I visited a regional hospital trust this week. It is tendering for self-driving delivery robots with four lockable compartments and a touch screen, to carry medicines, samples and papers to the wards. Porters now walk these rounds. If we win, it is 200 robots a year.

Each compartment must take the trust's sample box, 150 mm wide, 220 high and 320 deep, with 5 kg in it: 20 kg in all. Nobody should have to load lower than 300 mm. Staff identify themselves, and the right compartment opens and shuts by itself, with at most 15 N at the closing edge. People will lean on whatever stands open; allow 100 N.

Corridors are crowded. The limits are 650 mm wide, 1,300 high and 75 kg, turning round within a 900 mm circle. It travels at 1 m/s, climbs 1 in 12, crosses 8 mm lift sills and stops from full speed within 0.5 m. A bystander must be able to stop it without relying on software.

The trust's 48 V floor docks have two contacts 24 mm apart, and charging is planned on a draw of 120 W. It needs 4 hours on a charge and 3 hours to refill.

It is wiped down daily with disinfectant. Half a litre spilt in one compartment must reach neither its neighbours nor the electronics.

If it dies in a corridor, one person must be able to push it clear, even with one end against a wall. The nurse in charge, and nobody else, must still get at the medicines.

Price carries most of the tender's marks. Works cost has to stay under 5,500 euros, and tooling for the whole job under 90,000. We are a sheet-metal cabinet shop with two fitters free for this line, so about four robots a week.

---

**What the corridor asks**

I budget 61 kg and size the drive for 65 kg empty, 85 kg laden.

- Ramp: 85 kg at 5° and 0.5 m/s² takes 73 + 43 + about 15 N rolling = 130 N.
- Open door: 100 N at the free edge, 0.25 m from the hinge, is 25 N m.
- Energy: 120 W for 4 h is 480 Wh.

**Fitting four boxes into a body that turns on itself**

| Choice | At the brief's limits | Result |
|---|---|---|
| Four compartments in a column | 4 rows of 250 above a 300 sill reach 1,300 before roof or screen | loses |
| Two by two | sills at 392 and 692, top at 1,139 | taken |
| Drive wheels near one end | with the axle 180 in from the end, as close as the round corners let the wheels, the far corner sweeps a circle of about 985 | loses |
| Drive axle in the middle | corner radius 377, circle 755 | taken |
| Drive wheels sprung down between fixed casters | 420 N of spring leaves an empty robot about 220 N on its casters | loses |
| Drive wheel and caster on a rocker | grip grows with the load | taken |
| Injection-moulded body covers | one tool for the 545 × 619 base cover would take most of the tooling money | loses |
| Vacuum-formed covers | simple one-sided forms | taken |

**Grip without a heavy spring**

Each rocker has its pivot 80 mm from the drive axle and 138 mm from the caster's swivel, so the wheel takes 138/218 = 63% of what the pivot carries, or 59% with the caster trailing in forward travel. A small shock absorber adds 56 N × 45 mm = 2.5 N m. I estimate 420 N on the two drive wheels when laden. The ramp then needs a friction of 130/420 = 0.31.

The rocker is 24 mm thick 6061. It swings ±6° on a 10 mm pin between rubber stops. The door-end casters are fixed to the chassis plate.

**Doors that move themselves and yield to a hand**

A gear motor on the hinge line would reach x = 260, outside the cap's inner face. So it sits inboard and turns the door through a crank and lever, both 25 mm long, and a 60 mm link, at 1:1. Gooseneck arms carry the open door clear of the opening.

The worm gear holds the door. A slip clutch on the crank gives way at 2 faces × 0.2 × 1,000 N × 6.2 mm = 2.5 N m, or 10 N at the door's edge.

| Axis | Needs | Has | Structure |
|---|---|---|---|
| Drive wheel | 130/2 × 0.085 = 5.5 N m | hub servo, direct, 8.5 rated | 210 N × 49 mm gives 36 MPa in the axle, standing |
| Door | about 1.1 N m: 0.9 to squeeze its gasket, the rest friction | 1.5 N m through a 200:1 worm | 10 mm shaft in acetal bushes |
| Bolt | about 1.6 N of seal drag | 5 N solenoid | steel guard round the bolt |

The 25 N m of a leaning person bypasses the motor. It runs through arms, shaft and lever to an 8 mm pin in a slot of the deck:

- Pin: 25 N m / 25 mm = 1,000 N, about 200 MPa in bending.
- Shaft: about 190 MPa of shear at its cross hole from the twist alone, so it is 42CrMo4.
- Arms, 16 mm thick: the 10 × 16 mm neck sees 43 MPa with the load at mid-height, and about 108 MPa plus the bend's own effect with the load at a corner; the foot sees up to 185 MPa at its outer screw hole.

**When it dies**

A key lock behind the rear hood pushes a bar 20 mm. The first 6 mm lift all four bolts clear of the doors by ramps; the rest slips the clutches and stands the doors ajar. The screws of hood and apron, and four of the cap's six, lie behind the doors, so these covers stay on while the doors are locked.

A quarter-turn knob draws both wheel brakes off. It sits in a rounded corner, where a hand reaches it with the bumper against a wall. Its switch holds the stop circuit open meanwhile.

**Keeping spills in**

Each compartment has a seamless tray, 40 mm deep and its rim level with the sill, that lifts out for washing. Posts and scanner pass the base's top in seals, looms in raised pipes. A gasketed lid covers the base's boards.

**Materials and processes at 200 a year**

| Pieces | Material | Process | What it asks of the shape |
|---|---|---|---|
| Body covers, trays | ABS, 3 and 2 mm | vacuum formed, routed | draft, rounded corners, bonded fixing blocks |
| Screen bezel and back | PC-ABS | injection moulded | even walls, straight pull |
| Decks, walls, face frame, door pans | aluminium 5052 | laser cut, bent where flanged | inside radius of one thickness |
| Chassis plate, bumper rails | S355, 4 and 3 mm | laser cut; bent and welded on | flat plate, bought clinch nuts |
| Rockers, axle caps, pivot forks | 6061-T6 | milled | few set-ups |
| Cabinet posts | free-cutting steel | turned | tapped ends |
| Levers, cranks; links | S355; phosphor bronze | laser cut, drilled | flat profiles |
| Brake-release case, knob, cam | PA12 | printed | no tool |
| Bumpers | EPDM | compression moulded | slot for a tape switch |
| Gaskets | foam | die cut | flat rings |

Only the screen housing earns injection tools. One rocker serves both sides, and one lever, crank and link serve all four doors, which saves programs and sorting for two fitters.

**Power and leads**

The 48 V, 12 Ah pack holds 576 Wh. Hub servos, casters, gear motors, bolts, computers, scanner, cameras, display and safety relay are bought. Both stop buttons and the tape switches reach the relay over plain tracks of the control board, with no firmware between; it drops contactor and brakes at once, and cuts door motors and bolts.

The wheel leads have a bow for the rocker's swing. Two looms and the lead of the cap's stop button rise behind the scanner to in-line plugs. No cable crosses a door hinge.

**Building and mending**

The chassis is built up from plate to base cover. Meanwhile the cabinet is built beside it, then lowered on and held by four M8 screws from below; hood and battery follow. So both fitters can work at once.

The battery slides out behind a hatch. A drive wheel comes out sideways once its cover and axle cap are off and its leads and brake cable are free. Apron and cap have service loops in their leads.

**Check against the brief**

| Target | Verdict |
|---|---|
| 650 wide, 1,300 high, 900 circle | met: 570, 1,139, 755 |
| 75 kg | 61 kg budgeted before ballast; to be weighed |
| Sample box; 300 loading height | met: opening 176 × 238, of which its round corners leave 232 for the box's 220, and 349 of flat tray floor behind it; lowest sill 392 |
| 20 kg | drive sized for it; decks to be load-tested |
| 1 m/s | met: 675°/s on an 85 mm radius |
| 1 in 12 | torque met, also with ballast up to 95 kg laden: 130 × 95/85 = 145 N, or 6.2 N m a wheel of 8.5 rated; that may need a friction of 145/420 = 0.35; grip on wet floors to be tested |
| 8 mm sills | to be tested, and only with the hood end leading; so it must turn round in the lift, and whether the trust's lifts leave room for its 755 circle is to be asked |
| Stop in 0.5 m | 1²/(2 × 1.8) = 0.28 m on dry floor; to be tested |
| Staff identified, right door opens and shuts | code reader and door drives are fitted; the sequence is to be tested |
| 15 N at the edge | 10 N by calculation; each clutch to be set and tested |
| 100 N on an open door | the hinge arms bear it by calculation: at a corner one arm takes 125% of the load, so the screw hole in its foot sees 125 N × 174 mm / 117 mm³ = 185 MPa; arms 8 mm thick would reach 50 N × 174 mm / 32 mm³ = 272 MPa, about yield, with the load at mid-height already; to be tested, as is a lean from above; missed in its stance, as the empty robot rocks too early (see below) |
| Stop without software | two buttons act on contactor and brakes with no program between; one is only 179 mm above the floor, so the second sits on the cap behind the screen, at 1,086; the relay's delay is set to nil, as 1 m/s × 0.5 s would use up the whole 0.5 m; even laden and down the full ramp, the brakes' 200 N then stop it in 1.08²/(2 × 1.54) = 0.38 m, after 0.10 m in the 0.1 s allowed for relay and brakes to act; missed with ballast up to 95 kg laden, as 1.08²/(2 × 1.29) = 0.45 m makes 0.55 m in all, so the brakes must then hold 220 N, for 1.08²/(2 × 1.50) = 0.39 m, or 0.49 m in all; these forces ask for a friction of 200/420 = 0.48 and up to 220/420 = 0.52, so the tyres' grip on wet floors must be known before the brakes are chosen; to be tested |
| 4 h; 3 h refill | 576/120 = 4.8 h when new, though the pack must be replaced once it holds less than 480/576 = 83% of that; about 2.5 h at 6 A with computers running; both to be tested |
| 120 W | to be tested |
| Dock contacts | met: 24 mm apart |
| Half a litre spilt | not shown with the sample box in the tray: empty, the tray keeps 2.7 l on the level, about 1.6 l on the full ramp and 0.76 l in a quick stop; in a quick stop down the ramp it keeps 40²/2 × (1/0.27 − 0.18) × 182 mm³ = 0.51 l; a rim of 16 mm instead of 42 would keep about 0.2 l on the ramp and 0.1 l in a quick stop; but the box displaces 150 × 320 × 24 mm³ = 1.2 l of the 1.6 on the ramp, which leaves about 0.4 l, and a quick stop leaves less; a higher rim is to be worked out, for which the opening has only 232 − 220 = 12 mm to spare over the box, so it may have to grow too; what surges over the rim, sealed seams must hold; to be tested |
| Daily wiping | to be tested |
| Pushed clear when dead | knob reachable; pushing force to be tested |
| Only the key holder gets in | served by the lock and the inside screws; forced entry, also from underneath, to be tested |
| 5,500 and 90,000 euros | not costed; formed covers, shared parts and only two injection-moulded pieces serve them; both sums are to be worked out before the bid |
| Four robots a week, two fitters | leaves half a fitter's week for each robot; the assembly time is still to be worked out |

Two dangers remain. The thin bumper has no stroke to stop in, so scanner, depth camera and sonars must slow the robot first. That can't hang on software: a safety-rated scanner must act straight on the safety relay, and will weigh on the works cost. Which one can see through the 43 mm slot over the base, and at what price, is to be worked out; until then this need is missed. And a push of about 45 N at the screen begins to rock the body: the price of a short, sprung wheelbase. The rockers must swing less than ±6° and the base carry ballast, within the 75 kg, until the empty robot withstands a 100 N lean on screen or open door; both are to be worked out against sills and ramp, and tested. The model below has neither that scanner nor the ballast, the stronger brakes that it asks for, the smaller swing and the higher tray rims yet, and all must be in it before it is released.

design.py (build123d, millimetres) builds the pieces and their assembly, and ends with product, the parts list, where each made piece names the folder of its shop programs. Its other words: bodies: what moves as one, the first standing still; joins: how the copies of a body hold; joints: a tree, each at 0 in the pose drawn; flexible: thin and springy; stops: copies that meet at the end of a range; loops: pins that close a linkage; couples: gears, screws, belts and cables; followers: pushed along until they touch; rolls: how it runs on the floor; springs: their two ends; cables: drawn only; order: each copy with the way it comes from, and how far; show: about six seconds of the product at work; along: threaded on before the wire is fixed; carries: the load of its use; yearly: how many are made in a year; spec: the ratings, loads, sizes and flows of such a product; drives: what moves each axis; tools: tool points with their payload. Part 1 of 5:

FILE: design.py
"""Hospital delivery robot with four compartments.

Doors and screen face -y; the robot travels with its blue end (+y) leading. The drive axle lies at y = 0.
"""
import functools
import math
from collections import defaultdict

from build123d import *


# ---------------------------------------------------------------- sizes of the skin
WALL = 3                      # formed ABS
DRAFT = 1.2
SEAM = 0.5                    # between two covers
FORM_RUN = 8                  # a formed wall runs on so far past its trim line

# base
BASE_HALF, BASE_FRONT, BASE_REAR, BASE_R = 272.5, -317, 302, 127
BASE_Z, LEDGE_Z, SHOULDER_Z, BASE_TOP = 50, 224, 238, 273
BASE_CHAMFER = 26
STEP_Y = -93                  # the base is low ahead of this, under the apron
STEP_COVE, SHOULDER_R = 5, 9
STEP_EDGE_R = (4, 2.5)        # outside and inside: the sheet stays a little thicker in so tight a corner
ARCH_Z, ARCH_R, ARCH_FACE_R, ARCH_PROUD = 112, 114, 93, 10     # the wheel covers
SILL_HALF, SILL_TOP = 116, 73
BAND_TOP, BAND_PROUD, BAND_RUN = 107, 2, 4
RUB_STRIP, RUB_STRIP_Z = (178, 31, 3), 91
BUMPER_H, BUMPER_T, BUMPER_R = 25, 11, 6
BUMPER_CAP, BUMPER_CAP_RISE = 42, {-1: 6, 1: 3}     # the raised ends of the front and the rear half
STOP_Z, STOP_RECESS_D, STOP_HEAD_D = 179, 70, 40
POWER_Z, POWER_RECESS = 129, (44, 21)
SONAR_X, SONAR_Z, SONAR_D = 18, 285, 22
PILLAR_X, PILLAR_Y = 188, 178
DIMPLE_D, DIMPLE_FLOOR_D, DIMPLE_DEPTH, DIMPLE_R = 30, 18, 5, 5

# cabinet
HALF, FRONT, CORNER_R = 260, -257, 60
MID_Z, DOOR_ROW, DOOR_GAP = 648, 300, 3
DOOR_EDGE, DOOR_CORNER = -209.5, 35
PANEL_SEAM_Y = -214           # between a side panel and the apron or header
FLARE = ((232, 1), (238, 0.97), (245, 0.86), (274, 0.16), (283, 0.04), (294, 0))    # height, share of the way out to the base
SLOT_TOP = 316
SLANT_FOOT, SLANT = (-38, SLOT_TOP), 10       # rear edge of a side panel, and its lean
BEVEL = (14, 9)               # width and depth of that edge
WINDOW_FRONT, WINDOW_MARGIN, WINDOW_BEVEL, WINDOW_R = -137, 70, (8, 5.2), 14
WINDOWS = ((720, 910), (458, 678))
POCKET_X, LIP_T = 228, 3.3    # floor of a blue pocket; the lip round it, where the sheet thins least
SKIRT_HALF, SKIRT_REAR, SKIRT_R, SKIRT_TOP, SKIRT_FALL = 246, 260, 112, 446, 14    # top edge at y = 0
HOOD_HALF, HOOD_REAR, HOOD_R, HOOD_EDGE_R, HOOD_Z, HOOD_TOP = 241, 251, 108, 25, 365, 945
HOOD_LAP, HOOD_TUCK = 32, 10  # how far the hood runs on under a side panel, and down inside the skirt

# cap and screen
CAP_Z, CAP_REAR, CAP_REAR_R = 975, 300, 110
LIP_Z, LIP_FRONT_Z, EAVE_Z, ROOF_Z, HUMP_Z = 990, 1005, 1022, 1043, 1068
EAVE_HALF, EAVE_REAR, ROOF_HALF, ROOF_REAR = 232, 252, 120, 222
ROOF_PITCH = math.degrees(math.atan2(ROOF_Z - EAVE_Z, EAVE_HALF - ROOF_HALF))
HUMP = ((985, 174, -168, 292, 92, 84), (1057, 113, -92, 264, 50, 46), (HUMP_Z, 92, -66, 248, 34, 34), (HUMP_Z, 72, -40, 226, 16, 16))
# A crease is blended over these shares of the bands below and above it.
ROOF_BLENDS, HUMP_BLENDS = ((0.16, 0.12), (0.2, 1)), ((0.12, 0.5), (0.5, 1))
LIP_R, HUMP_FOOT_R = 8, 18
LIGHT_X = (178, 191)
LIGHT_DASHES = ((-175, -168), (-163, -152), (-147, -129), (-123, -103), (-97, -73), (-67, -35), (-29, 7))
LIGHT_HOOK = ((178, 14), (191, 14), (191, 150), (174, 186), (148, 198), (148, 150), (166, 130), (178, 96))
LIGHT_BAND = 10
TILT = 25
SCREEN = Plane(origin=(0, -148, 1097.5), x_dir=(1, 0, 0), z_dir=(0, -math.sin(math.radians(TILT)), math.cos(math.radians(TILT))))
GLASS = (308, 188, 2)
BEZEL_HALF, BEZEL_TOP, BEZEL_DEPTH, BEZEL_R, CHIN_R = 163, 101, 18, 16, 44
CHIN, CHIN_FOOT = ((-96, 0), (-120, -6), (-162, -34)), -41
BEZEL_WALL, LEDGE_DEPTH, BACK_FRONT, MOULD_DRAFT = 2.5, 4.5, -99, 1
EYE_AT, EYE_D, EYE_TILT = (0, -260, 1030), 32, 32
READER, READER_FRAME, READER_PLAY = (88, 84, 24), 3.5, 0.2     # the window's width at top and bottom, and its height; the white frame round it
TONGUE = (96, 8)              # the cap's edge dips into the header under the reader: width at its foot, depth
READER_V, READER_TOP = CHIN[-1][0] + 0.5, CHIN[-1][1] + 0.5
READER_DEPTH = 11
ANTENNA, ANTENNA_Y = (140, 56, 8), 195
CAP_STOP_Y = 125              # the second stop button, within reach of a standing person

# ---------------------------------------------------------------- sizes inside
# chassis
PLATE_Z, PLATE_T, PLATE_INSET = 84, 4, 8
PLATE_TOP = PLATE_Z + PLATE_T
RAIL, RAIL_Z, RAIL_LEG = (3, 35), 51, 40      # flat bar behind each half of the bumper; it takes a knock into the plate
WHEEL_D, WHEEL_W, WHEEL_X = 170, 60, 244      # 6.5 inch hub servo
AXLE_Z, AXLE_D, AXLE_FLATS, AXLE_BORE = WHEEL_D / 2, 16, 12, 7.5
BRAKE_D, BRAKE_LEVER, BRAKE_LEVER_AT, BRAKE_SWING = 90, 30, (50, -41), 20     # the lever's pin: above the axle, and from the wheel's middle
# Each swing arm is a rocker: drive wheel at its tail, a blue-end caster at its nose. So the wheels take their share of any load.
ARM_X, ARM_W = 183, 24
PIVOT, PIVOT_D, SWING = (80, 130), 10, 6      # y, z; the swing gives the wheel 15 up and down between the casters
TAIL_Y, TAIL_Z, NOSE_Y, NOSE_Z = -64, (109, 121), 162, (114, 130)
NOSE_T, NOSE_SCREWS_Y = 10, (132, 152)
BUFFER_D, BUFFER_BORE, DROOP_Y, DROOP_H, BUMP_Y, BUMP_H = 20, 10, -54, 6, 148, 8
FORK_L, FORK_CHEEK, FORK_GAP = 32, 10, ARM_W + 2.3
FORK_SCREWS = [(x * (FORK_GAP + FORK_CHEEK) / 2, y) for x in (-1, 1) for y in (-10, 10)]
# A shock absorber beside each axle presses the drive wheel down: 56 N at 45 from the pivot, or 2.5 N m, on top of its share of the weight.
SHOCK_EYE, SHOCK_L, SHOCK_LEAN, SHOCK_W, SHOCK_STROKE = (30, 120), 110, -16, 25, 5.5      # lower eye (y, z); between the eyes; stroke each way
SHOCK_SPRING, SHOCK_SEAT, SHOCK_FITTED, SHOCK_FREE = (22, 2.5), 25, 50, 57                 # outside and wire; 6.5 coils, 8 N/mm
SHOCK_BLOW_OFF = 300                          # N: its valves open on a sill, and spare its shoulder screws and post
SHOCK_TOP = (SHOCK_EYE[0] - SHOCK_L * math.sin(math.radians(SHOCK_LEAN)), SHOCK_EYE[1] + SHOCK_L * math.cos(math.radians(SHOCK_LEAN)))
SHOCK_POST, SHOCK_POST_SCREWS = (15, 25, 152), [(0, -7), (0, 7)]
SHOCK_POST_AT = (ARM_X - ARM_W / 2 - SHOCK_W - SHOCK_POST[0] / 2, SHOCK_TOP[0])
COVER_SCREW, COVER_BLOCK, COVER_STANDOFF = (255, 104), (32, 18, 8), 20                     # a wheel cover hooks in at its crown, and is screwed from below
ARCH_FLANGE, HOOK_W, HOOK_LAP = (107, 123), 8, 7
CAP_SCREW_Y = 15
CASTER_X, CASTER_Y, CASTER_D, CASTER_TRAIL = 137, (-225, 218), 65, 25
CASTER_PLATE, CASTER_WINDOW_D = (80, 54), 110
CASTER_BOLTS = [(x, y) for x in (-33, 33) for y in (-20, 20)]
POST_X, POST_Y, POST_D = 158, (-178, 110), 20
PILLAR_D = 14
POST_THREAD, PILLAR_THREAD, SPACER_THREAD, CLAMP_THREAD, FORK_THREAD = (8, 20), (5, 16), (4, 13), (6, 14), (5, 14)     # size, depth
SHOE_Y, SHOE, SHOE_Z, CONTACT_X = -268, (46, 44), 18, 12
SHOE_SCREWS = [(0, -15), (0, 15)]
# The battery slides on the plate, in a tunnel that opens toward the blue end, and plugs itself in at the far end.
BATTERY, PAD, PAD_T, PAD_FREE = (150, 220, 100), ((130, 80), 10), 4.2, 6
BOX_T, BOX_PLAY, BOX_REAR, BOX_FOOT = 1.5, 1.5, 295, 16
BOX_HALF, BOX_TOP = BATTERY[0] / 2 + BOX_PLAY + BOX_T, PLATE_TOP + BATTERY[2] + BOX_PLAY + BOX_T
BOX_FRONT = BOX_REAR - PAD_T - BATTERY[1]     # the lip that the pack stops on
BOX_SCREWS = [(x, y) for x in (-87, 87) for y in (90, 150, 280)]
PACK_PLUG, PACK_PLUG_Z, PACK_NOSE = (40, 20, 16), 168, (30, 12, 10)
POLE_X, POLE_D, POLE_REACH = (-10, -2), 4, 8  # the socket's two power pins, and how far they enter the pack
HATCH, HATCH_Z, HATCH_T = (205, 106), 140.5, 2
HATCH_SCREWS = [(x, HATCH_Z + z) for x in (-93, 93) for z in (-35, 35)]
SCANNER_Y, SCANNER_D, SCANNER_Z = 224, 77, 268
MAST_Y, MAST_W, MAST_T = 262, 100, 3
MAST_SCREWS = [(-35, 280), (35, 280)]
SCANNER_SCREWS = [(x, SCANNER_Y + y) for x in (-24, 24) for y in (-22, 14)]
DEPTH_Z, DEPTH_CAMERA, PANE = 218, (90, 25, 25), (106, 35, 2)
# The brake release lies in a corner of the blue end, where a hand reaches it even with the bumper against a wall.
RELEASE_Z, RELEASE_ANGLE, RELEASE_R, RELEASE_HOLE, RELEASE_TURN = 185, 45, 91, 56, 90      # angle and radius about the corner's centre
RELEASE_BRACKET, RELEASE_FEET = (40, 24), [(-12, 15), (12, 15)]
# Its knob turns a crank pin that draws both brake cables by 10 and ends 10 degrees past dead centre, where their pull keeps it on its stop.
# In its own plane x points down and z out of the corner, from the bracket's face.
RELEASE_CRANK, RELEASE_START, RELEASE_SEAT, RELEASE_CABLES = 16, -72, (45, 6), (1, -9)     # the cables' stops: above and beside the axis; one behind the other
RELEASE_SHAFT, RELEASE_FLATS, RELEASE_END, RELEASE_PLAY, RELEASE_FLOOR = 12, 8, -10, 0.25, 12
RELEASE_PEG, RELEASE_PEG_R = (6, 4), 12
CAM_R, CAM_FLAT, CAM_HUB, CAM_FACES = 21, 18, (20, -4), (-6.5, -15.5)     # the switch rests on the flat, and opens within the first 30 degrees
CAM_SWITCH, CAM_SWITCH_X, CAM_SWITCH_SCREWS = (17, 36, 13), 23, [(33, -12.7), (33, 12.7)]
CABLE_STOP_H = 10
REAR_SONAR_X, REAR_SONAR_Z, SOCKET = 124, 175, (125, 130)
SERVICE_OPENING, SERVICE_Y, SERVICE_R = (252, 161), -188.5, 20     # in the base's ledge, over the boards; a lid on a gasket closes it
LID, LID_R, LID_H, LID_T, LID_SCREWS = (292, 181), 12, 26, 2, [(x, y) for x in (-136, 136) for y in (-55, 55)]
LID_GASKET, LID_GASKET_FREE, LID_GASKET_T = (286, 181), 3, 2
SCANNER_HOLE, POST_HOLE = SCANNER_D + 4, POST_D + 4
PIPE_D, PIPE_BORE, PIPE_FLANGE, PIPE_TOP = 20, 16, (24, 3), 327
RISER_X, RISER_Y, RISER_D = 22, 174, 19       # the two looms, in the scanner's dead angle; their plugs pass the grommets
LOOM_PLUG, LOOM_PLUG_Z, LOOM_TIES_Z = (14.5, 90), 470, (690, 880)
STOP_PLUG_AT = (42, RISER_Y)                  # in the lead of the cap's stop button
LOWER_LEAD = (-66, RISER_Y)                   # where the lower door board's lead passes its deck
TIE_D, TIE_REACH, WHEEL_TIE, ROOF_TIES = 10, 12.5, (117, -132), ((200, 70), (200, -40))
FAN, FAN_PITCH = (205, -133), 50
# bought units on the chassis plate: length, width, height; place; turn
UNITS = {"Contactor": ((50, 40, 55), (-75, -112), 0), "Safety relay": ((90, 45, 70), (55, -120), 0),
         "Converter 24 V": ((74, 74, 32), (-45, -198), 90), "Converter 12 V": ((74, 74, 32), (45, -198), 90)}
# The navigation computer stands on a tray under a window of the plate, and comes out downward with it.
COMPUTER, COMPUTER_Y, COMPUTER_WINDOW = (150, 110, 45), -25, (186, 114)
COMPUTER_TRAY, COMPUTER_TRAY_SCREWS = (214, 134, 3), [(x, COMPUTER_Y + y) for x in (-100, 100) for y in (-40, 40)]
RESISTOR, RESISTOR_AT = (60, 22, 16), (152, -64)
EAR, EAR_T = 8, 3                             # from a unit's end to its screw
BOARD_T, STANDOFF_L = 1.6, 10
BASE_BOARD, BASE_BOARD_X, BASE_BOARD_Y, DOOR_BOARD, DOOR_BOARD_Y = (100, 130), 54, -185, (120, 96), -157
SHELF_HALF, SHELF_T, SHELF_POSTS = 128, 2, [(x, y) for x in (-91, 91) for y in (-225, -155)]
HEAD_COMPUTER, HEAD_COMPUTER_Y = (140, 100, 30), 20
SPEAKER, SPEAKER_D = (140, 228), 50

# cabinet frame
DECK_T, DECK_RISE = 3, 314                    # the outer decks' inner faces lie so far above and below the middle
LOW_DECK, TOP_DECK = MID_Z - DECK_RISE - DECK_T, MID_Z + DECK_RISE
UPRIGHT, UPRIGHT_X, UPRIGHT_Y = 20, 210, (-145, 150)
BAY_HALF, BAY_REAR, SHEET_T = 198, 160, 1.5
BAY_H = DECK_RISE - DECK_T / 2
FACE_Y, FACE_T, FACE_HALF = -222.5, 2, 218    # back of the face frame
FLANGE, FLANGE_X, FLANGE_Y = 22, 211, (-50, 100)
FACE_SCREW_X, FACE_SCREW_RISE = 210, 65
OPENING_X, OPENING_Z, OPENING_R = (14, 190), (18, 282), 25     # from the middle
TRAY_H, TRAY_T, TRAY_COVE, RUNNER_X, RUNNER = 42, 2, 10, 45, (340, 8)
SILL_RISE = 26                                # a sill stands so far above the lower edge of OPENING_Z, which the door's gasket follows
TABS_LOW, TABS_HIGH, TAB_L, DIVIDER_PLAY = (-150, 90), (-95, 130), 30, 0.55
BACK_SCREW_RISE = (-280, -95, 95, 280)
HOOD_SCREWS = [(x, MID_Z + z) for x in (-100, 100) for z in (-170, 210)]
BLOCK, BLOCK_REACH, GLUE_LINE = (36, 20, 8), 12, 0.18
PANEL_BLOCKS_TOP, PANEL_BLOCK_LOW, HEADER_BLOCK_X, APRON_BLOCK_X = (-117, 38), -117, 120, 100
SKIRT_SCREWS = [(x * side, y) for x, y in ((229, -45), (90, 215)) for side in (-1, 1)]
SLOT_WALL_Y = STEP_Y - 3.5
SLOT_WALL_SCREWS = [(x, -82) for x in (-228, 228)]
STEP_SEAL, STEP_SEAL_Z = (490, 10, 5), 254
CAP_POSTS = [(-45, 190), (45, 190)]
STAND_SCREWS = [(x, y) for x in (-85, 85) for y in (-160, -138)]
STAND_X, STAND_T, SCREEN_LEAD = 122, 2, (0, -149)
STAND_FEET = [(side * STAND_X, y) for side in (-1, 1) for _, y in STAND_SCREWS[:2]]
BEZEL_SCREWS = [(x, y) for x in (-141, 141) for y in (-30, 70)]

# doors and their drives, given for the upper right one
HINGE, SHAFT_D, DOOR_SWING = (245, -180), 10, 105
RIB_RISE, RIB_T, PAN_Y, PAN_T = 100, 8, -230, 2
PAN_X, PAN_H, PAN_SCREW_X = (4, 202), 290, (25, 150, 175)
STILE_H = PAN_H + 2
DOOR_Z = MID_Z + DOOR_ROW / 2
NECK_R, NECK_LEG = (33, 43), 165
BUSH_L, BUSH_D = 20, 14
LEVER, LEVER_T, CRANK_T, LEVER_ANGLE, LINK, LINK_ANGLE = 25, 8, 4, 160, 60, 122
STOP_PIN, STOP_ANGLE = (8, 20), -30           # a pin in the lever ends the swing in a slot of the deck; 1,000 N from 100 N at the door's edge
LEVER_Z = TOP_DECK + (DECK_T + BUSH_L) / 2 + 0.2
MOTOR = (round(HINGE[0] + LINK * math.cos(math.radians(LINK_ANGLE)), 2), round(HINGE[1] + LINK * math.sin(math.radians(LINK_ANGLE)), 2))
MOTOR_Z, BRACKET_T = 994, 3
MOTOR_SCREWS = [(x, y) for x in (-24, 9) for y in (-9, 9)]
BRACKET_SCREWS = [(-56, y) for y in (-22, 22)]
LATCH, LATCH_STROKE, LATCH_REACH = (45, -243), 8, 5     # the bolt stands so far into the door's pan
LATCH_SCREWS, LATCH_PIN = [(-7, 18), (7, 18)], (10, 16)    # about the bolt: its screws; y and z of its release pin
LATCH_BODY = (-8, 14)                         # its front and back
GUARD_D, GUARD_SPIGOT, GUARD_GAP = 14, 10, 1.5     # a sleeve covers the bolt down to the pan, well past the gap over the door
KEEPER, KEEPER_Y = (12, 10), LATCH[1] - 0.5   # with the door on its stop the bolt drops in with 1.5 behind it and 2.5 or more elsewhere
DOOR_STOP = (12, 284)                         # from the middle of the face frame
# The open switch lies so many degrees past the crank's end and needs no setting: it slows the door 10 before its stop.
SENSOR_REACH, SENSOR_TURN, SENSOR_PAST = 12, 45, 11
# The shut switch reads the pan's flange beside the bolt. It lets go at about 1 degree and is clear of the flange at 3; the bolt rides on the flange to 4.3.
SHUT_SWITCH, SHUT_SWITCH_L, SHUT_SWITCH_GAP = (70, -233), 40, 1.5
# The key release: a plunger lock behind the hood pushes a bar. Over the first 6 two slides lift all four bolts by their ramps;
# then a rod presses a pad on the four doors' inner corners, slips their clutches and stands them 14 ajar.
KEY_Z, KEY_STROKE, KEY_HOLE, KEY_LEAD = 600, 20, 20, 6
SLIDE_T, SLIDE_W, SLIDE_REAR, SLIDE_TAB, SLIDE_SCREW, SLIDE_GUIDE_Y, RAMP = 2, 16, 188, 60, 48, -227.5, 45
BAR, KEY_BRACKET_Y, KEY_STUDS = (20, 2), 219, [(x, KEY_Z) for x in (-61, 61)]
# A guard covers the upper slide's tab and the looms where they cross the gap over the hood. Its feet and nuts lie under the hood.
SLIDE_GUARD_X, SLIDE_GUARD_Z, SLIDE_GUARD_FOOT, SLIDE_GUARD_PLAY = 35, (912, TOP_DECK - 0.3), 20, 2
SLIDE_GUARD_STUDS = [(side * (SLIDE_GUARD_X + 12), SLIDE_GUARD_Z[0] + SLIDE_GUARD_FOOT / 2) for side in (-1, 1)]
EJECTOR, EJECTOR_D, EJECTOR_THREAD, EJECTOR_PAD, EJECTOR_Y = (5, MID_Z - 5.5), 6, (3, 10), 24, -225     # the rod runs in the corner of divider and middle deck

# keyed sockets on the boards: x, y about the board's middle, turn
POWER_SOCKETS = {"battery": (8, -50, 0), "contactor": (-25, -26, 90), "left wheel": (-36, 42, 90), "right wheel": (-14, 42, 90),
                 "24 V": (39, -19, 0), "12 V": (39, -5, 0), "dock": (39, 12, 0), "charger": (30, 54, 0), "control": (6, 57, 0)}
CONTROL_SOCKETS = {"24 V": (-30, -55, 0), "stop": (-12, -55, 0), "button": (3, -55, 0), "front tape": (16, -55, 0), "rear tape": (28, -55, 0),
                   "power": (-41, 36, 90), "left wheel": (-41, 10, 90), "right wheel": (41, 10, 90), "fan": (41, 36, 90),
                   "contacts": (-2, 30, 0), "safety": (-23, 43, 0), "chain": (-1, 43, 0), "battery": (20, 43, 0),
                   "doors": (-26, 55, 0), "computer": (-6, 55, 0), "rear left": (8, 55, 0), "rear right": (23, 55, 0), "release": (32, -40, 0),
                   "cap stop": (36, 55, 0)}
DOOR_SOCKETS = {"supply": (0, 38, 0), "band": (-20, 38, 0),
                "light": (34, 38, 0), "motor": (52, 20, 90), "shut": (52, 4, 90), "open": (52, -14, 90), "bolt": (36, -36, 0), "sonar": (13, -41, 0)}     # these six on both sides


def tan(degrees):
    return math.tan(math.radians(degrees))


def plan(half, front, rear, front_r, rear_r, z=0):
    """A floor plan at height z, with its own radius at the front and rear corners."""
    with BuildSketch(Plane.XY.offset(z)) as outline:
        with Locations((0, (front + rear) / 2)):
            Rectangle(2 * half, rear - front)
        fillet(outline.vertices().group_by(Axis.Y)[0], front_r)
        fillet(outline.vertices().group_by(Axis.Y)[-1], rear_r)
    return outline.sketch


def base_plan(z, inset=0):
    """The drafted wall of the base at height z."""
    inset += (z - BASE_Z) * tan(DRAFT)
    return plan(BASE_HALF - inset, BASE_FRONT + inset, BASE_REAR - inset, BASE_R - inset, BASE_R - inset, z)


def cabinet_plan(z, inset=0):
    return plan(HALF - inset, FRONT + inset, CAP_REAR - inset, CORNER_R - inset, CAP_REAR_R - inset, z)


def stack(rows, wall=0):
    """A body through floor plans (z, half width, front, rear, front radius, rear radius). With wall: the room inside it, open below."""
    def moved(column, sign):
        line = [Vector(sign * row[column], row[0]) for row in rows]
        normals = [(b - a).normalized().rotate(Axis.Z, 90) for a, b in zip(line, line[1:])]
        mitres = [(a + b) / (1 + a.dot(b)) for a, b in zip([normals[0], *normals], [*normals, normals[-1]])]
        return [(p.Y + wall * m.Y, sign * (p.X + wall * m.X)) for p, m in zip(line, mitres)]

    def at(line, z):
        (z0, a), (z1, b) = next((pair for pair in zip(line, line[1:]) if z <= pair[1][0]), line[-2:])
        return a + (b - a) * (z - z0) / (z1 - z0)

    sides = [moved(1, 1), moved(2, -1), moved(3, 1)]
    levels = [rows[0][0] - bool(wall)]
    for z in sorted(z for side in sides for z, _ in side[1:-1]):
        levels += [z] * (levels[-1] + 0.6 < z < rows[-1][0] - wall - 0.6)
    sections = []
    for z in (*levels, rows[-1][0] - wall):
        rise = z + wall / 2 * (z > levels[0]) + wall / 2 * (z > levels[-1])
        radii = [at([(row[0], row[k]) for row in rows], rise) - wall for k in (4, 5)]
        sections.append(plan(*(at(side, z) for side in sides), *radii, z))
    with BuildPart() as body:
        loft(sections, ruled=True)
    return body.part


def blended(rows, blends, wall=0):
    """A body through floor plans, as by stack(), whose creases are blended; the last two plans lie in its flat top."""
    def moved(reach, levels=None):
        """One side's profile, a wall further in: its heights, or its reaches at the given heights."""
        line = [Vector(r, row[0]) for r, row in zip(reach, rows)]
        normals = [(b - a).normalized().rotate(Axis.Z, 90) for a, b in zip(line, line[1:])]
        mitres = [(a + b) / (1 + a.dot(b)) for a, b in zip([normals[0], *normals], [*normals, normals[-1]])]
        points = [p + m * wall for p, m in zip(line, mitres)]
        return [p.X - (z - p.Y) * (m.Y / m.X if abs(m.X) > 1e-6 else 0) for p, m, z in zip(points, mitres, levels)] if levels else [p.Y for p in points]

    def corners(z, half, front, rear, front_r, rear_r):
        right = [[(half - front_r, -front), (half, -front), (half, front_r - front)], [(half, rear - rear_r), (half, rear), (half - rear_r, rear)]]
        return [[Vector(side * x, y, z) for x, y in corner[::side]] for side in (1, -1) for corner in right[::side]]

    def between(a, b, share):
        return corners(*[u + (v - u) * share for u, v in zip(a, b)])

    half, front, rear = [[sign * row[k] for row in rows] for k, sign in ((1, 1), (2, -1), (3, 1))]
    levels, root = moved(half), math.sqrt(2)
    columns = [levels, *[moved(side, levels) for side in (half, front, rear)]]
    for k, end in ((2, front), (3, rear)):
        diagonal = moved([(x + y) / root - row[k + 2] * (root - 1) for x, y, row in zip(half, end, rows)], levels)
        columns.append([((x + y) / root - reach) / (root - 1) for x, y, reach in zip(columns[1], columns[k], diagonal)])
    plans = list(zip(*columns))
    bands, last = [], corners(*plans[0])
    for below, crease, above, (down, up) in zip(plans, plans[1:], plans[2:], blends):
        blend = [between(crease, below, down), corners(*crease), between(crease, above, up)]
        bands += [[last, blend[0]]] * (last != blend[0]) + [blend]
        last = blend[-1]
    faces, arc = [], [1, 1 / root, 1]
    for band in bands:
        for k in range(4):
            side = [[ring[k - 1][2], ring[k][0]] for ring in band]
            faces += [Face.make_bezier_surface([ring[k] for ring in band], [arc] * len(band)),
                      Face.make_bezier_surface(side) if len(band) > 2 else Face(Wire.make_polygon([*side[0], *side[1][::-1]]))]
    for ring in (bands[0][0], last):
        faces.append(Face(Wire([edge for k in range(4) for edge in (Edge.make_line(ring[k - 1][2], ring[k][0]), Edge.make_bezier(*ring[k], weights=arc))])))
    return Solid(Shell(faces)).fix()


def box(x, y, z):
    """A block between pairs of coordinates."""
    return Solid.make_box(x[1] - x[0], y[1] - y[0], z[1] - z[0], Plane((x[0], y[0], z[0])))


def rounded_polygon(points, radius, plane=Plane.XY):
    with BuildSketch(plane) as outline:
        Polygon(*points, align=None)
        if radius:
            fillet(outline.vertices(), radius)
    return outline.sketch


ARCH = Plane((BASE_HALF + ARCH_PROUD, 0, BASE_Z), x_dir=(0, 1, 0), z_dir=(1, 0, tan(DRAFT)))     # face of the right wheel arch


def arch_outline(radius, out, foot):
    """In the plane of the arch's face, or so far out from it."""
    centre = ARCH_Z - BASE_Z
    with BuildSketch(Plane.XY.offset(out)) as outline:
        with BuildLine():
            Polyline((-radius, centre), (-radius, foot), (radius, foot), (radius, centre))
            ThreePointArc((radius, centre), (0, centre + radius), (-radius, centre))
        make_face()
    return outline.sketch


# ---------------------------------------------------------------- bodies of the skin; wall = 0 gives the outside
@functools.cache
def base_body(wall=0):
    foot = BASE_Z - FORM_RUN - bool(wall)
    knee, crest = SHOULDER_Z - 0.32 * wall, BASE_TOP - wall
    with BuildPart() as body:
        loft([base_plan(foot, wall), base_plan(knee, wall), base_plan(crest, BASE_CHAMFER + 0.5 * wall)], ruled=True)
        fillet(creases(body.part, LEDGE_Z), SHOULDER_R - wall)
        with BuildSketch(Plane.YZ):
            Polygon((-400, LEDGE_Z - wall), (STEP_Y + wall, LEDGE_Z - wall), (STEP_Y + wall + 4, 300), (-400, 300), align=None)
            fillet(vertices().sort_by_distance((STEP_Y, LEDGE_Z))[0], STEP_COVE + wall)
        extrude(amount=300, both=True, mode=Mode.SUBTRACT)
        step = [face for face in body.faces(Select.LAST) if face.center().Y < STEP_Y + 10 and abs(face.center().X) < 1]
        fillet([edge for face in step for edge in face.edges() if sum(any(edge.is_same(e) for e in other.edges()) for other in step) == 1], STEP_EDGE_R[bool(wall)])
        ramp = BAND_TOP - 0.15 * wall
        band = loft([base_plan(foot, wall - BAND_PROUD), base_plan(ramp - BAND_RUN, wall - BAND_PROUD), base_plan(ramp + BAND_RUN, wall + 0.5)], ruled=True, mode=Mode.PRIVATE)
        add(split(band, Plane((0, 0, foot), z_dir=(0, 1, -1)), mode=Mode.PRIVATE))
        with Locations(*[(x, PILLAR_Y, crest - DIMPLE_DEPTH) for x in (-PILLAR_X, PILLAR_X)]):
            Cone(DIMPLE_FLOOR_D / 2 + wall / 3, DIMPLE_D / 2 + wall / 3, DIMPLE_DEPTH, align=(Align.CENTER, Align.CENTER, Align.MIN), mode=Mode.SUBTRACT)
        for level, radius in ((crest, DIMPLE_R - wall), (crest - DIMPLE_DEPTH, DIMPLE_R + wall)):
            fillet([edge for edge in body.edges().filter_by(GeomType.CIRCLE) if edge.is_closed and abs(edge.arc_center.Z - level) < 0.1], radius)
    return body.part


@functools.cache
def cover_body(wall=0):
    """A wheel cover, in the plane of its face: the arch, and the flat sill between the bumper's ends."""
    deep, sink, top = ARCH_PROUD + 4, 0.4 * wall, SILL_TOP - BASE_Z - 0.65 * wall
    with BuildPart() as body:
        loft([arch_outline(ARCH_R + 10 - sink, -deep - wall, -FORM_RUN), arch_outline(ARCH_FACE_R - sink, -wall, -FORM_RUN)], ruled=True)
        loft([plan(ARCH_R + FORM_RUN + 6 + grow, -FORM_RUN - 6 - grow, top + grow, 4, 4, z - wall) for grow, z in ((6, -deep), (0, 0))], ruled=True)
        fillet([body.edges().sort_by_distance((side * (ARCH_FACE_R + 15), top + 3, -deep / 2 - wall))[0] for side in BOTH], 1 + wall)
    return body.part


@functools.cache
def cabinet_body(wall=0):
    """The cabinet's front and flanks, which flare out to the base."""
    drop = (LEDGE_Z - BASE_Z) * tan(DRAFT)
    reach, spread, grow = FRONT - BASE_FRONT - drop, BASE_HALF - drop - HALF, BASE_R - drop - CORNER_R
    rows = ((LEDGE_Z - 40, 1), *FLARE, (CAP_Z + 40, 0))
    return stack([(z, HALF + share * spread, FRONT - share * reach, CAP_REAR, CORNER_R + share * grow, 10) for z, share in rows], wall)


def slant_y(z):
    return SLANT_FOOT[0] + (z - SLANT_FOOT[1]) * tan(SLANT)


def window_outline(window, inset, x, least=3.5):
    low, high = window[0] + inset, window[1] - inset
    rear = WINDOW_MARGIN + inset
    corners = ((WINDOW_FRONT + inset, low), (slant_y(low) - rear, low), (slant_y(high) - rear, high), (WINDOW_FRONT + inset, high))
    return rounded_polygon(corners, max(WINDOW_R - inset, least), Plane.YZ.offset(x))


@functools.cache
def panel_body(wall=0):
    """The right flank, with its bevelled rear edge and the window recesses."""
    width, depth = BEVEL
    with BuildPart() as body:
        add(cabinet_body(wall) & box((HALF - 22 - bool(wall), 300), (-300, 200), (0, 1100)))
        edge = Plane((HALF, *SLANT_FOOT), x_dir=(1, 0, 0), z_dir=(0, math.sin(math.radians(SLANT)), math.cos(math.radians(SLANT))))
        slope, back = depth / width, wall * math.hypot(1, depth / width)
        wedge = ((depth - back, -2 * width), (-back - 30 * slope, 30 - width), (-back - 30 * slope, 200), (depth, 200))
        extrude(rounded_polygon(wedge, 0, edge.offset(-40)), 800, dir=edge.z_dir, mode=Mode.SUBTRACT)
        width, depth = WINDOW_BEVEL
        for window in WINDOWS:
            mouth = window_outline(window, -width / depth - 0.3 * wall, HALF + 1 - wall)
            loft([mouth, window_outline(window, width - 0.3 * wall, HALF - depth - LIP_T * bool(wall))], ruled=True, mode=Mode.SUBTRACT)
    return body.part


def door_opening(gap):
    """The four doors in side view, a gap larger all round."""
    with BuildSketch(Plane.YZ) as outline:
        with Locations((DOOR_EDGE - 100, MID_Z)):
            RectangleRounded(200 + 2 * gap, 2 * (DOOR_ROW + gap), DOOR_CORNER + gap)
    return outline.sketch


@functools.cache
def skirt_body(wall=0):
    top = SKIRT_TOP + 40 + bool(wall)
    with BuildPart() as body:
        inset = wall + (SKIRT_TOP - SLOT_TOP - wall) * tan(DRAFT)
        extrude(plan(SKIRT_HALF - inset, STEP_Y - 40 + inset, SKIRT_REAR - inset, 20 - inset, SKIRT_R - inset, SLOT_TOP + wall), top - SLOT_TOP - wall, taper=-DRAFT)
        fillet(body.edges().group_by(Axis.Z)[0], 7 - wall)
    return body.part


@functools.cache
def hood_body(wall=0):
    front = slant_y(HOOD_Z) - HOOD_LAP - FORM_RUN - bool(wall)
    half, rear, fall = HOOD_HALF - wall, HOOD_REAR - wall, (HOOD_REAR - wall - front) * tan(DRAFT)
    with BuildPart() as body:
        with BuildSketch(Plane.XY.offset(HOOD_Z - 40 + wall)) as outline:
            Polygon((-half, front), (half, front), (half - fall, rear), (fall - half, rear), align=None)
            fillet(outline.vertices().group_by(Axis.Y)[-1], HOOD_R - wall)
        extrude(amount=700)
        split(bisect_by=Plane((0, front, HOOD_TOP - wall), z_dir=(0, tan(DRAFT), 1)), keep=Keep.BOTTOM)
        crown = body.faces().sort_by(Axis.Z)[-1].edges()
        fillet(crown.sort_by(Axis.Y)[1:], HOOD_EDGE_R - wall)
    return body.part


def brow_y(z):
    """The cap's front slope, which lies parallel to the screen."""
    return FRONT + (z - LIP_FRONT_Z) / tan(TILT)


def creases(body, above):
    """A body's sharp edges that lie above a height."""
    beside = defaultdict(list)
    for face in body.faces():
        for edge in face.edges():
            beside[edge].append(face.normal_at(edge @ 0.5))
    return ShapeList(edge for edge, normals in beside.items() if (edge @ 0.5).Z > above and normals[0].get_angle(normals[-1]) > 3)


@functools.cache
def cap_body(wall=0):
    foot = CAP_Z - TONGUE[1] - FORM_RUN
    beyond = (LIP_Z - CAP_Z) / (EAVE_Z - LIP_Z)
    roof = ((CAP_Z, HALF + beyond * (HALF - EAVE_HALF), brow_y(CAP_Z), CAP_REAR + beyond * (CAP_REAR - EAVE_REAR), 92, 138),
            (EAVE_Z, EAVE_HALF, brow_y(EAVE_Z), EAVE_REAR, 42, 88),
            (ROOF_Z, ROOF_HALF, brow_y(ROOF_Z), ROOF_REAR, 18, 18),
            (ROOF_Z, ROOF_HALF - 9, brow_y(ROOF_Z) + 5, ROOF_REAR - 9, 10, 10))
    with BuildPart() as body:
        add(blended(roof, ROOF_BLENDS, wall))
        add(box((-400, 400), (-400, 400), (foot - bool(wall), CAP_Z + 1)))
        extrude(cabinet_plan(foot - 2, wall - (CAP_Z - foot + 2) * tan(DRAFT)), 100, taper=DRAFT, mode=Mode.INTERSECT)
        fillet(creases(body.part, CAP_Z), LIP_R - wall)
        add(blended(HUMP, HUMP_BLENDS, wall))
        fillet(creases(body.part, CAP_Z), HUMP_FOOT_R + wall)
    return body.part


# ---------------------------------------------------------------- formed and trimmed covers
BOTH = (-1, 1)
ON_END = (Align.CENTER, Align.CENTER, Align.MIN)
HANGING = (Align.CENTER, Align.CENTER, Align.MAX)
POSTS = [(side * POST_X, y) for y in POST_Y for side in BOTH]
PILLARS = [(side * PILLAR_X, end * PILLAR_Y) for end in BOTH for side in BOTH]
RISERS = [(side * RISER_X, RISER_Y) for side in BOTH]
LID_HOLES = [(x, SERVICE_Y + y) for x, y in LID_SCREWS]
RELEASE_FOOT = Pos(BASE_R - BASE_HALF, BASE_REAR - BASE_R) * Rot(0, 0, RELEASE_ANGLE) * Pos(0, RELEASE_R)     # its y points out of the corner
RELEASE = Plane(RELEASE_FOOT * Plane((0, 0, RELEASE_Z), x_dir=(0, 0, -1), z_dir=(0, 1, 0)).location)


def base_top_cuts():
    with BuildSketch() as cuts:
        with Locations((0, SCANNER_Y)):
            Circle(SCANNER_HOLE / 2)
        with Locations(*POSTS):
            Circle(POST_HOLE / 2)
        with Locations(*RISERS):
            Circle(PIPE_D / 2 + 0.2)
        with Locations((0, SERVICE_Y)):
            RectangleRounded(*SERVICE_OPENING, SERVICE_R)
    return cuts.sketch


def base_front_cuts():
    with BuildSketch(Plane.XZ) as cuts:
        with Locations((0, STOP_Z)):
            Circle(STOP_RECESS_D / 2 + 0.2)
        with Locations((0, POWER_Z)):
            SlotOverall(POWER_RECESS[0] + 0.4, POWER_RECESS[1] + 0.4)
    return cuts.sketch


def base_rear_cuts():
    with BuildSketch(Plane.XZ) as cuts:
        with Locations((0, DEPTH_Z)):
            SlotOverall(DEPTH_CAMERA[0] + 6, DEPTH_CAMERA[2] + 2)
        with Locations(*[(side * REAR_SONAR_X, REAR_SONAR_Z) for side in BOTH]):
            Circle(SONAR_D / 2 + 0.1)
        with Locations(SOCKET):
            Circle(8.1)                                                       # GX16 socket
        with Locations((0, HATCH_Z)):
            RectangleRounded(HATCH[0] + 2 * SEAM, HATCH[1] + 2 * SEAM, 4 + SEAM)
    return cuts.sketch


def wheel_opening():
    return Plane((0, 0, BASE_Z), x_dir=(0, 1, 0), z_dir=(1, 0, 0)) * arch_outline(ARCH_R + SEAM, 0, -FORM_RUN)


@functools.cache
def make_base_shell():
    with BuildPart() as shell:
        add(base_body())
        add(base_body(WALL), mode=Mode.SUBTRACT)
        split(bisect_by=Plane.XY.offset(BASE_Z))
        extrude(Pos(Z=LEDGE_Z - 10) * base_top_cuts(), 70, mode=Mode.SUBTRACT)
        extrude(Pos(Y=BASE_FRONT + 12) * base_front_cuts(), 14, dir=(0, -1, 0), mode=Mode.SUBTRACT)
        extrude(Pos(Y=BASE_REAR - 12) * base_rear_cuts(), 16, dir=(0, 1, 0), mode=Mode.SUBTRACT)
        with Locations(*[(x, y, LEDGE_Z - 10) for x, y in PILLARS]):
            Cylinder(2.75, 70, align=ON_END, mode=Mode.SUBTRACT)
        with Locations(*[(x, y, LEDGE_Z) for x, y in LID_HOLES]):
            Cylinder(2.25, WALL, align=HANGING, mode=Mode.SUBTRACT)
        extrude(wheel_opening(), BASE_HALF + 10, both=True, mode=Mode.SUBTRACT)
        with Locations(RELEASE.location):
            Cylinder(RELEASE_HOLE / 2, BASE_R - RELEASE_R, align=ON_END, mode=Mode.SUBTRACT)
    return shell.part


@functools.cache
def make_wheel_cover():
    with BuildPart() as cover:
        add(cover_body())
        add(cover_body(WALL), mode=Mode.SUBTRACT)
        extrude(arch_outline(ARCH_R, 0, 0), -ARCH_PROUD - WALL + 0.6, mode=Mode.INTERSECT)
    return cover.part


@functools.cache
def make_arch_flange():
    """Bonded inside the shell round a wheel's opening; the cover's edge lies on it."""
    inner, outer = ARCH_FLANGE
    with BuildPart() as flange:
        with BuildSketch():
            SlotArc(Edge.make_circle((inner + outer) / 2, Plane((0, ARCH_Z - BASE_Z, 0)), 20, 160), outer - inner)
        extrude(amount=-WALL)
    return flange.part


@functools.cache
def make_cover_hook():
    """Bonded inside a wheel cover's crown; it slides up behind the arch flange."""
    face, back = -WALL - 0.1, -ARCH_PROUD - 2 * WALL - 0.4
    flat, edge = ARCH_Z - BASE_Z + ARCH_FACE_R - 4, ARCH_Z - BASE_Z + ARCH_FLANGE[0]
    corners = ((flat - 12, face), (flat, face), (edge - 3, face - 8), (edge - 3, back), (edge + HOOK_LAP - 3, back), (edge + HOOK_LAP, back - 1.5),
               (edge + HOOK_LAP, back - 6), (edge - 11, back - 6), (flat - 12, face - 7))
    with BuildPart() as hook:
        extrude(rounded_polygon(corners, 0, Plane.YZ), HOOK_W / 2, both=True)
    return hook.part


COVER_BLOCK_TOP = PLATE_TOP - COVER_STANDOFF
COVER_BLOCK_REACH = BASE_HALF + ARCH_PROUD - WALL - (COVER_BLOCK_TOP - BASE_Z) * tan(DRAFT) - 0.05 - COVER_SCREW[0]


@functools.cache
def make_cover_block():
    """Bonded inside a wheel cover's sill by its +x face."""
    length, width, high = COVER_BLOCK
    with BuildPart() as block:
        with BuildSketch():
            with Locations((COVER_BLOCK_REACH - length / 2, 0)):
                Rectangle(length, width)
            fillet(vertices().group_by(Axis.X)[0], 6)
            Circle(2.25, mode=Mode.SUBTRACT)
        extrude(amount=-high)
    return block.part


@functools.cache
def lid_body(wall=0):
    length, width = [size + 2 * (LID_T + 1 - wall) for size in SERVICE_OPENING]
    with BuildPart() as body:
        with BuildSketch(Plane.XY.offset(LID_T - wall)):
            RectangleRounded(length, width, SERVICE_R + LID_T + 1 - wall)
        extrude(amount=LID_H - LID_T, taper=5)
        fillet(body.edges().group_by(Axis.Z)[-1], 6 - wall)
        with BuildSketch(Plane.XY.offset(LID_T - wall)):
            RectangleRounded(LID[0] + 24, LID[1] + 24, 12)
        extrude(amount=-FORM_RUN, taper=-8)
        fillet(body.faces().filter_by(Plane.XY).sort_by(Axis.Z)[1].inner_wires().edges(), 1 + wall)
    return body.part


def lid_outline(size=LID):
    with BuildSketch() as outline:
        RectangleRounded(*size, LID_R)
    return outline.sketch


@functools.cache
def make_board_lid():
    """Keeps what drips from the doors off the boards: it runs onto the ledge, and out at the apron's seam."""
    with BuildPart() as lid:
        add(lid_body())
        add(lid_body(LID_T), mode=Mode.SUBTRACT)
        extrude(lid_outline(), LID_H, mode=Mode.INTERSECT)
        with Locations(*LID_SCREWS):
            Hole(2.25)
    return lid.part


@functools.cache
def make_lid_gasket():
    with BuildPart() as gasket:
        with BuildSketch():
            add(lid_outline(LID_GASKET))
            RectangleRounded(*SERVICE_OPENING, SERVICE_R, mode=Mode.SUBTRACT)
            with Locations(*LID_SCREWS):
                Circle(2.25, mode=Mode.SUBTRACT)
        extrude(amount=LID_GASKET_FREE)                                       # squeezed to LID_GASKET_T
    return gasket.part


def front_skin(low, high, rear):
    """The cabinet's skin between two heights, ahead of y = rear."""
    return (cabinet_body() & box((-300, 300), (-330, rear), (low, high))) - cabinet_body(WALL)


@functools.cache
def make_apron():
    with BuildPart() as apron:
        add(front_skin(LEDGE_Z + SEAM, MID_Z, PANEL_SEAM_Y - SEAM))
        extrude(door_opening(DOOR_GAP), 300, both=True, mode=Mode.SUBTRACT)
        with BuildSketch(Plane.XZ.offset(-FRONT - 10)):
            with Locations(*[(side * SONAR_X, SONAR_Z) for side in BOTH]):
                Circle(SONAR_D / 2 + 0.1)
        extrude(amount=40, mode=Mode.SUBTRACT)
    return apron.part


def reader_notch(gap, rise=2):
    half, depth, splay = TONGUE[0] / 2 + gap, TONGUE[1] + gap, 0.8
    corners = [(-half - splay * (depth + rise), CAP_Z + rise), (-half, CAP_Z - depth), (half, CAP_Z - depth), (half + splay * (depth + rise), CAP_Z + rise)]
    with BuildSketch(Plane.XZ) as notch:
        Polygon(*corners, align=None)
        fillet(notch.vertices().group_by(Axis.Y)[0], 5 + gap)
    return notch.sketch


@functools.cache
def make_header():
    with BuildPart() as header:
        add(front_skin(MID_Z, CAP_Z - SEAM, PANEL_SEAM_Y - SEAM))
        extrude(door_opening(DOOR_GAP), 300, both=True, mode=Mode.SUBTRACT)
        extrude(reader_notch(SEAM), 300, dir=(0, -1, 0), mode=Mode.SUBTRACT)
    return header.part


def door_skin(side):
    """An upper door; turned half round about y, it is the lower door of the other side."""
    with BuildPart() as door:
        add(front_skin(MID_Z + DOOR_GAP / 2, CAP_Z, -190) & box(sorted((side * DOOR_GAP / 2, side * 300)), (-300, 0), (0, 1100)))
        extrude(door_opening(0), 300, both=True, mode=Mode.INTERSECT)
    return door.part


@functools.cache
def make_door_skin_a():
    return door_skin(1)


@functools.cache
def make_door_skin_b():
    return door_skin(-1)


def panel_outline():
    top, rear = CAP_Z - SEAM, STEP_Y - 3
    with BuildSketch(Plane.YZ) as outline:
        Polygon((PANEL_SEAM_Y, LEDGE_Z + SEAM), (rear, LEDGE_Z + SEAM), (rear, SLOT_TOP), SLANT_FOOT, (slant_y(top), top), (PANEL_SEAM_Y, top), align=None)
        fillet(outline.vertices().sort_by_distance((rear, SLOT_TOP))[0], 12)
        add(Plane.YZ.to_local_coords(door_opening(DOOR_GAP)), mode=Mode.SUBTRACT)
        for window in WINDOWS:
            add(Plane.YZ.to_local_coords(window_outline(window, WINDOW_BEVEL[0] + 1, 0)), mode=Mode.SUBTRACT)
    return outline.sketch


@functools.cache
def make_right_panel():
    with BuildPart() as panel:
        add(panel_body())
        add(panel_body(WALL), mode=Mode.SUBTRACT)
        extrude(Pos(X=HALF - 16) * panel_outline(), 40, dir=(1, 0, 0), mode=Mode.INTERSECT)
    return panel.part


@functools.cache
def make_left_panel():
    return mirror(make_right_panel(), Plane.YZ)


INSERT_X, INSERT_T = HALF - WINDOW_BEVEL[1] - LIP_T - 0.05, 2


@functools.cache
def insert_body(wall=0):
    """The room of the two blue pockets and the air before them, seen from outside."""
    with BuildPart() as body:
        add(box((INSERT_X - wall, INSERT_X + 10 + wall), (-200 - wall, 60 + wall), (400 - wall, 970 + wall)))
        for window in WINDOWS:
            extrude(window_outline(window, WINDOW_BEVEL[0] + 3.5 - wall, INSERT_X, 5 + wall), INSERT_X - POCKET_X + wall, dir=(-1, 0, 0), taper=4)
        fillet(body.edges().group_by(Axis.X)[0], 2 + wall)
        fillet([edge for wire in body.faces().filter_by(Plane.YZ).sort_by(Axis.X)[2].inner_wires() for edge in wire.edges()], 2.5 - wall)
    return body.part


def insert_outline():
    return window_outline((WINDOWS[1][0], WINDOWS[0][1]), -4, 0)


@functools.cache
def make_right_window_insert():
    with BuildPart() as insert:
        add(insert_body(INSERT_T))
        add(insert_body(), mode=Mode.SUBTRACT)
        extrude(insert_outline(), INSERT_X, dir=(1, 0, 0), mode=Mode.INTERSECT)
    return insert.part


@functools.cache
def make_left_window_insert():
    return mirror(make_right_window_insert(), Plane.YZ)


SKIRT_EDGE = Plane((0, 0, SKIRT_TOP), x_dir=(1, 0, 0), z_dir=(0, tan(SKIRT_FALL), 1))
DRAINS = [(side * x, y) for x, y in ((130, 235), (222, 60)) for side in BOTH]     # what runs down the hood drips onto the sealed top of the base


def skirt_cuts():
    with BuildSketch() as cuts:
        with Locations(*POSTS[2:]):
            Circle(POST_D / 2 + 1)
        with Locations(*RISERS):
            Circle(PIPE_D / 2 + 1)
        with Locations(*DRAINS):
            Circle(5)
    return cuts.sketch

@functools.cache
def make_skirt():
    with BuildPart() as skirt:
        add(skirt_body())
        add(skirt_body(WALL), mode=Mode.SUBTRACT)
        split(bisect_by=SKIRT_EDGE, keep=Keep.BOTTOM)
        split(bisect_by=Plane.XY.offset(SKIRT_TOP + 8), keep=Keep.BOTTOM)
        split(bisect_by=Plane.XZ.offset(-STEP_Y), keep=Keep.BOTTOM)
        extrude(Pos(Z=SLOT_TOP) * skirt_cuts(), WALL, mode=Mode.SUBTRACT)
        with Locations(*[(x, y, SLOT_TOP) for x, y in SKIRT_SCREWS]):
            Cylinder(2.25, WALL, align=ON_END, mode=Mode.SUBTRACT)
    return skirt.part


def hood_top(y):
    """A point in the middle of the hood's top wall."""
    return 0, y, HOOD_TOP - WALL / 2 - (y - HOOD_FRONT) * tan(DRAFT)


def hood_notch():
    """Room for frame and looms. It is cut square to the hood's lower edge, on which the hood then stands."""
    with BuildSketch(Plane(hood_top(BAY_REAR + 4), SKIRT_EDGE.x_dir, SKIRT_EDGE.z_dir)) as notch:
        with Locations((0, -150)):
            RectangleRounded(2 * UPRIGHT_X + UPRIGHT + 6, 300, 6)
        with Locations((0, SLIDE_REAR - BAY_REAR - 18)):
            RectangleRounded(2 * RISER_X + 36, 40, 6)
    return notch.sketch


HOOD_FRONT = slant_y(HOOD_Z) - HOOD_LAP - FORM_RUN
HOOD_FOOT = Plane(SKIRT_EDGE.origin - (0, 0, HOOD_TUCK), SKIRT_EDGE.x_dir, SKIRT_EDGE.z_dir)
HOOD_EDGE = Plane((0, SLANT_FOOT[0] - HOOD_LAP, SLOT_TOP), x_dir=(1, 0, 0), z_dir=(0, 1, -tan(SLANT)))


@functools.cache
def make_hood():
    with BuildPart() as hood:
        add(hood_body())
        add(hood_body(WALL), mode=Mode.SUBTRACT)
        split(bisect_by=HOOD_FOOT)
        split(bisect_by=HOOD_EDGE)
        extrude(hood_notch(), 80, both=True, mode=Mode.SUBTRACT)
        with BuildSketch(Plane.XZ.offset(-HOOD_REAR)):
            with Locations((0, KEY_Z)):
                Circle(KEY_HOLE / 2)
        extrude(amount=WALL, mode=Mode.SUBTRACT)
    return hood.part


def roof_plane(side):
    return Plane((side * ROOF_HALF, 0, ROOF_Z), x_dir=(1, 0, -side * tan(ROOF_PITCH)), z_dir=(side * tan(ROOF_PITCH), 0, 1))


def on_roof(x):
    """How far down the roof's slope a place lies."""
    return (x - math.copysign(ROOF_HALF, x)) / math.cos(math.radians(ROOF_PITCH))


def light_marks(side, gap=0):
    """The dashes and the hook of a roof light, in the plane of that side of the roof."""
    along = lambda x: on_roof(side * x)
    with BuildSketch() as marks:
        for start, end in LIGHT_DASHES:
            with Locations((along(sum(LIGHT_X) / 2), (start + end) / 2)):
                RectangleRounded(LIGHT_X[1] - LIGHT_X[0] + 2 * gap, end - start + 2 * gap, 2.2 + gap)
        hook = rounded_polygon([(along(x), y) for x, y in LIGHT_HOOK[::side]], 2.5)
        add(offset(hook, gap, mode=Mode.PRIVATE) if gap else hook)
    return marks.sketch


def cap_edge():
    """The cap seen from ahead: its lower edge, with the tongue."""
    edge = CAP_Z + SEAM / 2
    with BuildSketch(Plane.XZ) as outline:
        with Locations((0, edge)):
            Rectangle(600, 200, align=(Align.CENTER, Align.MIN))
        add(Plane.XZ.to_local_coords(reader_notch(0)))
        fillet(outline.vertices().filter_by_position(Axis.Y, edge - 0.1, edge + 0.1).sort_by(Axis.X)[1:-1], 3.5)
    return outline.sketch


@functools.cache
def make_cap():
    with BuildPart() as cap:
        add(cap_body())
        add(cap_body(WALL), mode=Mode.SUBTRACT)
        extrude(cap_edge(), CAP_REAR + 10, both=True, mode=Mode.INTERSECT)
        add(box((-HALF, HALF), (0, CAP_REAR + 10), (TOP_DECK, CAP_Z + SEAM / 2)), mode=Mode.SUBTRACT)
        for side in BOTH:
            extrude(roof_plane(side) * light_marks(side, 0.2), 6, both=True, mode=Mode.SUBTRACT)
        with BuildSketch(Plane.XY.offset(ROOF_Z - 8)):
            with Locations(*STAND_SCREWS):
                Circle(2.25)
            with Locations(SCREEN_LEAD, (0, ANTENNA_Y)):
                Circle(8)
            with Locations((0, CAP_STOP_Y)):
                Circle(11.15)                                                 # 22.3 panel hole
        extrude(amount=40, mode=Mode.SUBTRACT)
    return cap.part


def light_foot(side):
    (inner, outer), start = LIGHT_X, LIGHT_DASHES[0][0]
    corners = ((inner - 3, start - 1.5), (outer + 3, start - 1.5), (outer + 3, 151), (176, 189), (145, 203), (145, 149), (163, 128), (inner - 3, 95))
    return rounded_polygon([(on_roof(side * x), y) for x, y in corners[::side]], 4)


def light_guide(side):
    """Clear-blue pads on a common foot; z = 0 is the roof's outside."""
    with BuildPart() as guide:
        extrude(light_marks(side), WALL + 0.2, dir=(0, 0, -1))
        extrude(Pos(Z=-WALL - 0.2) * light_foot(side), 2.8, dir=(0, 0, -1))
    return guide.part


@functools.cache
def make_right_light_guide():
    return light_guide(1)


@functools.cache
def make_left_light_guide():
    return light_guide(-1)


def rear_band(outer, inner, start):
    """A strip along the cap's rear outline, between two insets."""
    return (cabinet_plan(0, outer) - cabinet_plan(0, inner)) & Pos(0, start + 200) * Face.make_rect(600, 400)


@functools.cache
def make_light_band():
    with BuildPart() as band:
        extrude(rear_band(0, LIGHT_BAND, slant_y(CAP_Z) + SEAM), LIGHT_BAND)
    return band.part


def bumper_path(end, outer, inner, short=0):
    ring = base_plan(BASE_Z, -outer) - base_plan(BASE_Z, -inner)
    return ring & Pos(0, end * (SILL_HALF + short + 200), BASE_Z) * Face.make_rect(700, 400)


def bumper(end):
    """Half of the rubber bumper, slotted from below for its tape switch."""
    seat = 0.1 + (BAND_PROUD if end > 0 else 0)
    with BuildPart() as rubber:
        extrude(base_plan(BASE_Z, -BUMPER_T), BUMPER_H, taper=DRAFT)
        fillet(rubber.edges().group_by(Axis.Z)[-1], BUMPER_R)
        with BuildPart(mode=Mode.PRIVATE) as caps:
            extrude(base_plan(BASE_Z, -BUMPER_T - 1), BUMPER_H + BUMPER_CAP_RISE[end], taper=DRAFT)
            fillet(caps.edges().group_by(Axis.Z)[-1], BUMPER_R + 2)
        add(caps.part & box((-300, 300), sorted((0, end * (SILL_HALF + BUMPER_CAP))), (0, 100)))
        add(box((-300, 300), sorted((end * (SILL_HALF), end * 400)), (0, 100)), mode=Mode.INTERSECT)
        extrude(base_plan(BASE_Z, -seat), 40, mode=Mode.SUBTRACT)
        extrude(bumper_path(end, 7.6, 5, 6), 16, dir=(0, 0, 1), mode=Mode.SUBTRACT)
    return rubber.part


@functools.cache
def make_front_bumper():
    return bumper(-1)


@functools.cache
def make_rear_bumper():
    return bumper(1)


@functools.cache
def make_rub_strip():
    with BuildPart() as strip:
        with BuildSketch():
            RectangleRounded(*RUB_STRIP[:2], 3)
        extrude(amount=RUB_STRIP[2])
    return strip.part


# ---------------------------------------------------------------- screen housing, in the plane of the glass
def screen_outline(inset, w, top=BEZEL_TOP, foot=CHIN[-1][0]):
    return plan(BEZEL_HALF - inset, foot + inset, top - inset, CHIN_R - inset, max(BEZEL_R - inset, 4), w)


@functools.cache
def bezel_body(wall=0):
    (v0, w0), (v1, w1), (v2, w2) = CHIN
    with BuildPart() as body:
        with BuildSketch(Plane.YZ):
            with BuildLine():
                brow = TangentArc((v0, w0 - wall), (v1 + 0.45 * wall, w1 - 0.9 * wall), tangent=(-1, 0))
                chin = TangentArc(brow @ 1, (v2 - 8 + 0.7 * wall, w2 - 7 - 0.7 * wall), tangent=brow % 1)
                Polyline(chin @ 1, ((chin @ 1).X, -60), (120, -60), (120, w0 - wall), brow @ 0)
            make_face()
        extrude(amount=200, both=True)
        extrude(screen_outline(wall - (70 - BEZEL_DEPTH) * tan(MOULD_DRAFT), -70), 80, taper=MOULD_DRAFT, mode=Mode.INTERSECT)
        fillet(creases(body.part, -59), 4 - wall)
    return body.part


def in_screen(shape):
    return SCREEN.location.inverse() * shape


EYE = Plane(EYE_AT, x_dir=(1, 0, 0), z_dir=(0, -math.cos(math.radians(EYE_TILT)), math.sin(math.radians(EYE_TILT))))


def reader_face(grow, v, rise=0):
    """The code reader's window, which looks down the slope of the screen: so much larger at its sides and foot, and so much higher."""
    top, foot, height = READER
    half = ((foot / 2 + grow, READER_TOP - height - grow), (top / 2 + grow, READER_TOP + rise))
    with BuildSketch(Plane.XZ.offset(-v)) as face:
        Polygon(*half, *[(-x, w) for x, w in half[::-1]], align=None)
        fillet(face.vertices().group_by(Axis.Y)[0], 4.5 + grow)
        fillet(face.vertices().group_by(Axis.Y)[-1], 1)
    return face.sketch


def under_bezel():
    """What lies below the bezel's stepped lower edge."""
    edge = ((-100, -BEZEL_DEPTH), (150, -BEZEL_DEPTH), (150, -90), (-210, -90), (-210, CHIN_FOOT), (-150, CHIN_FOOT), (-138, -36), (-118, -30))
    return extrude(rounded_polygon(edge, 0, Plane.YZ), 210, both=True, mode=Mode.PRIVATE)
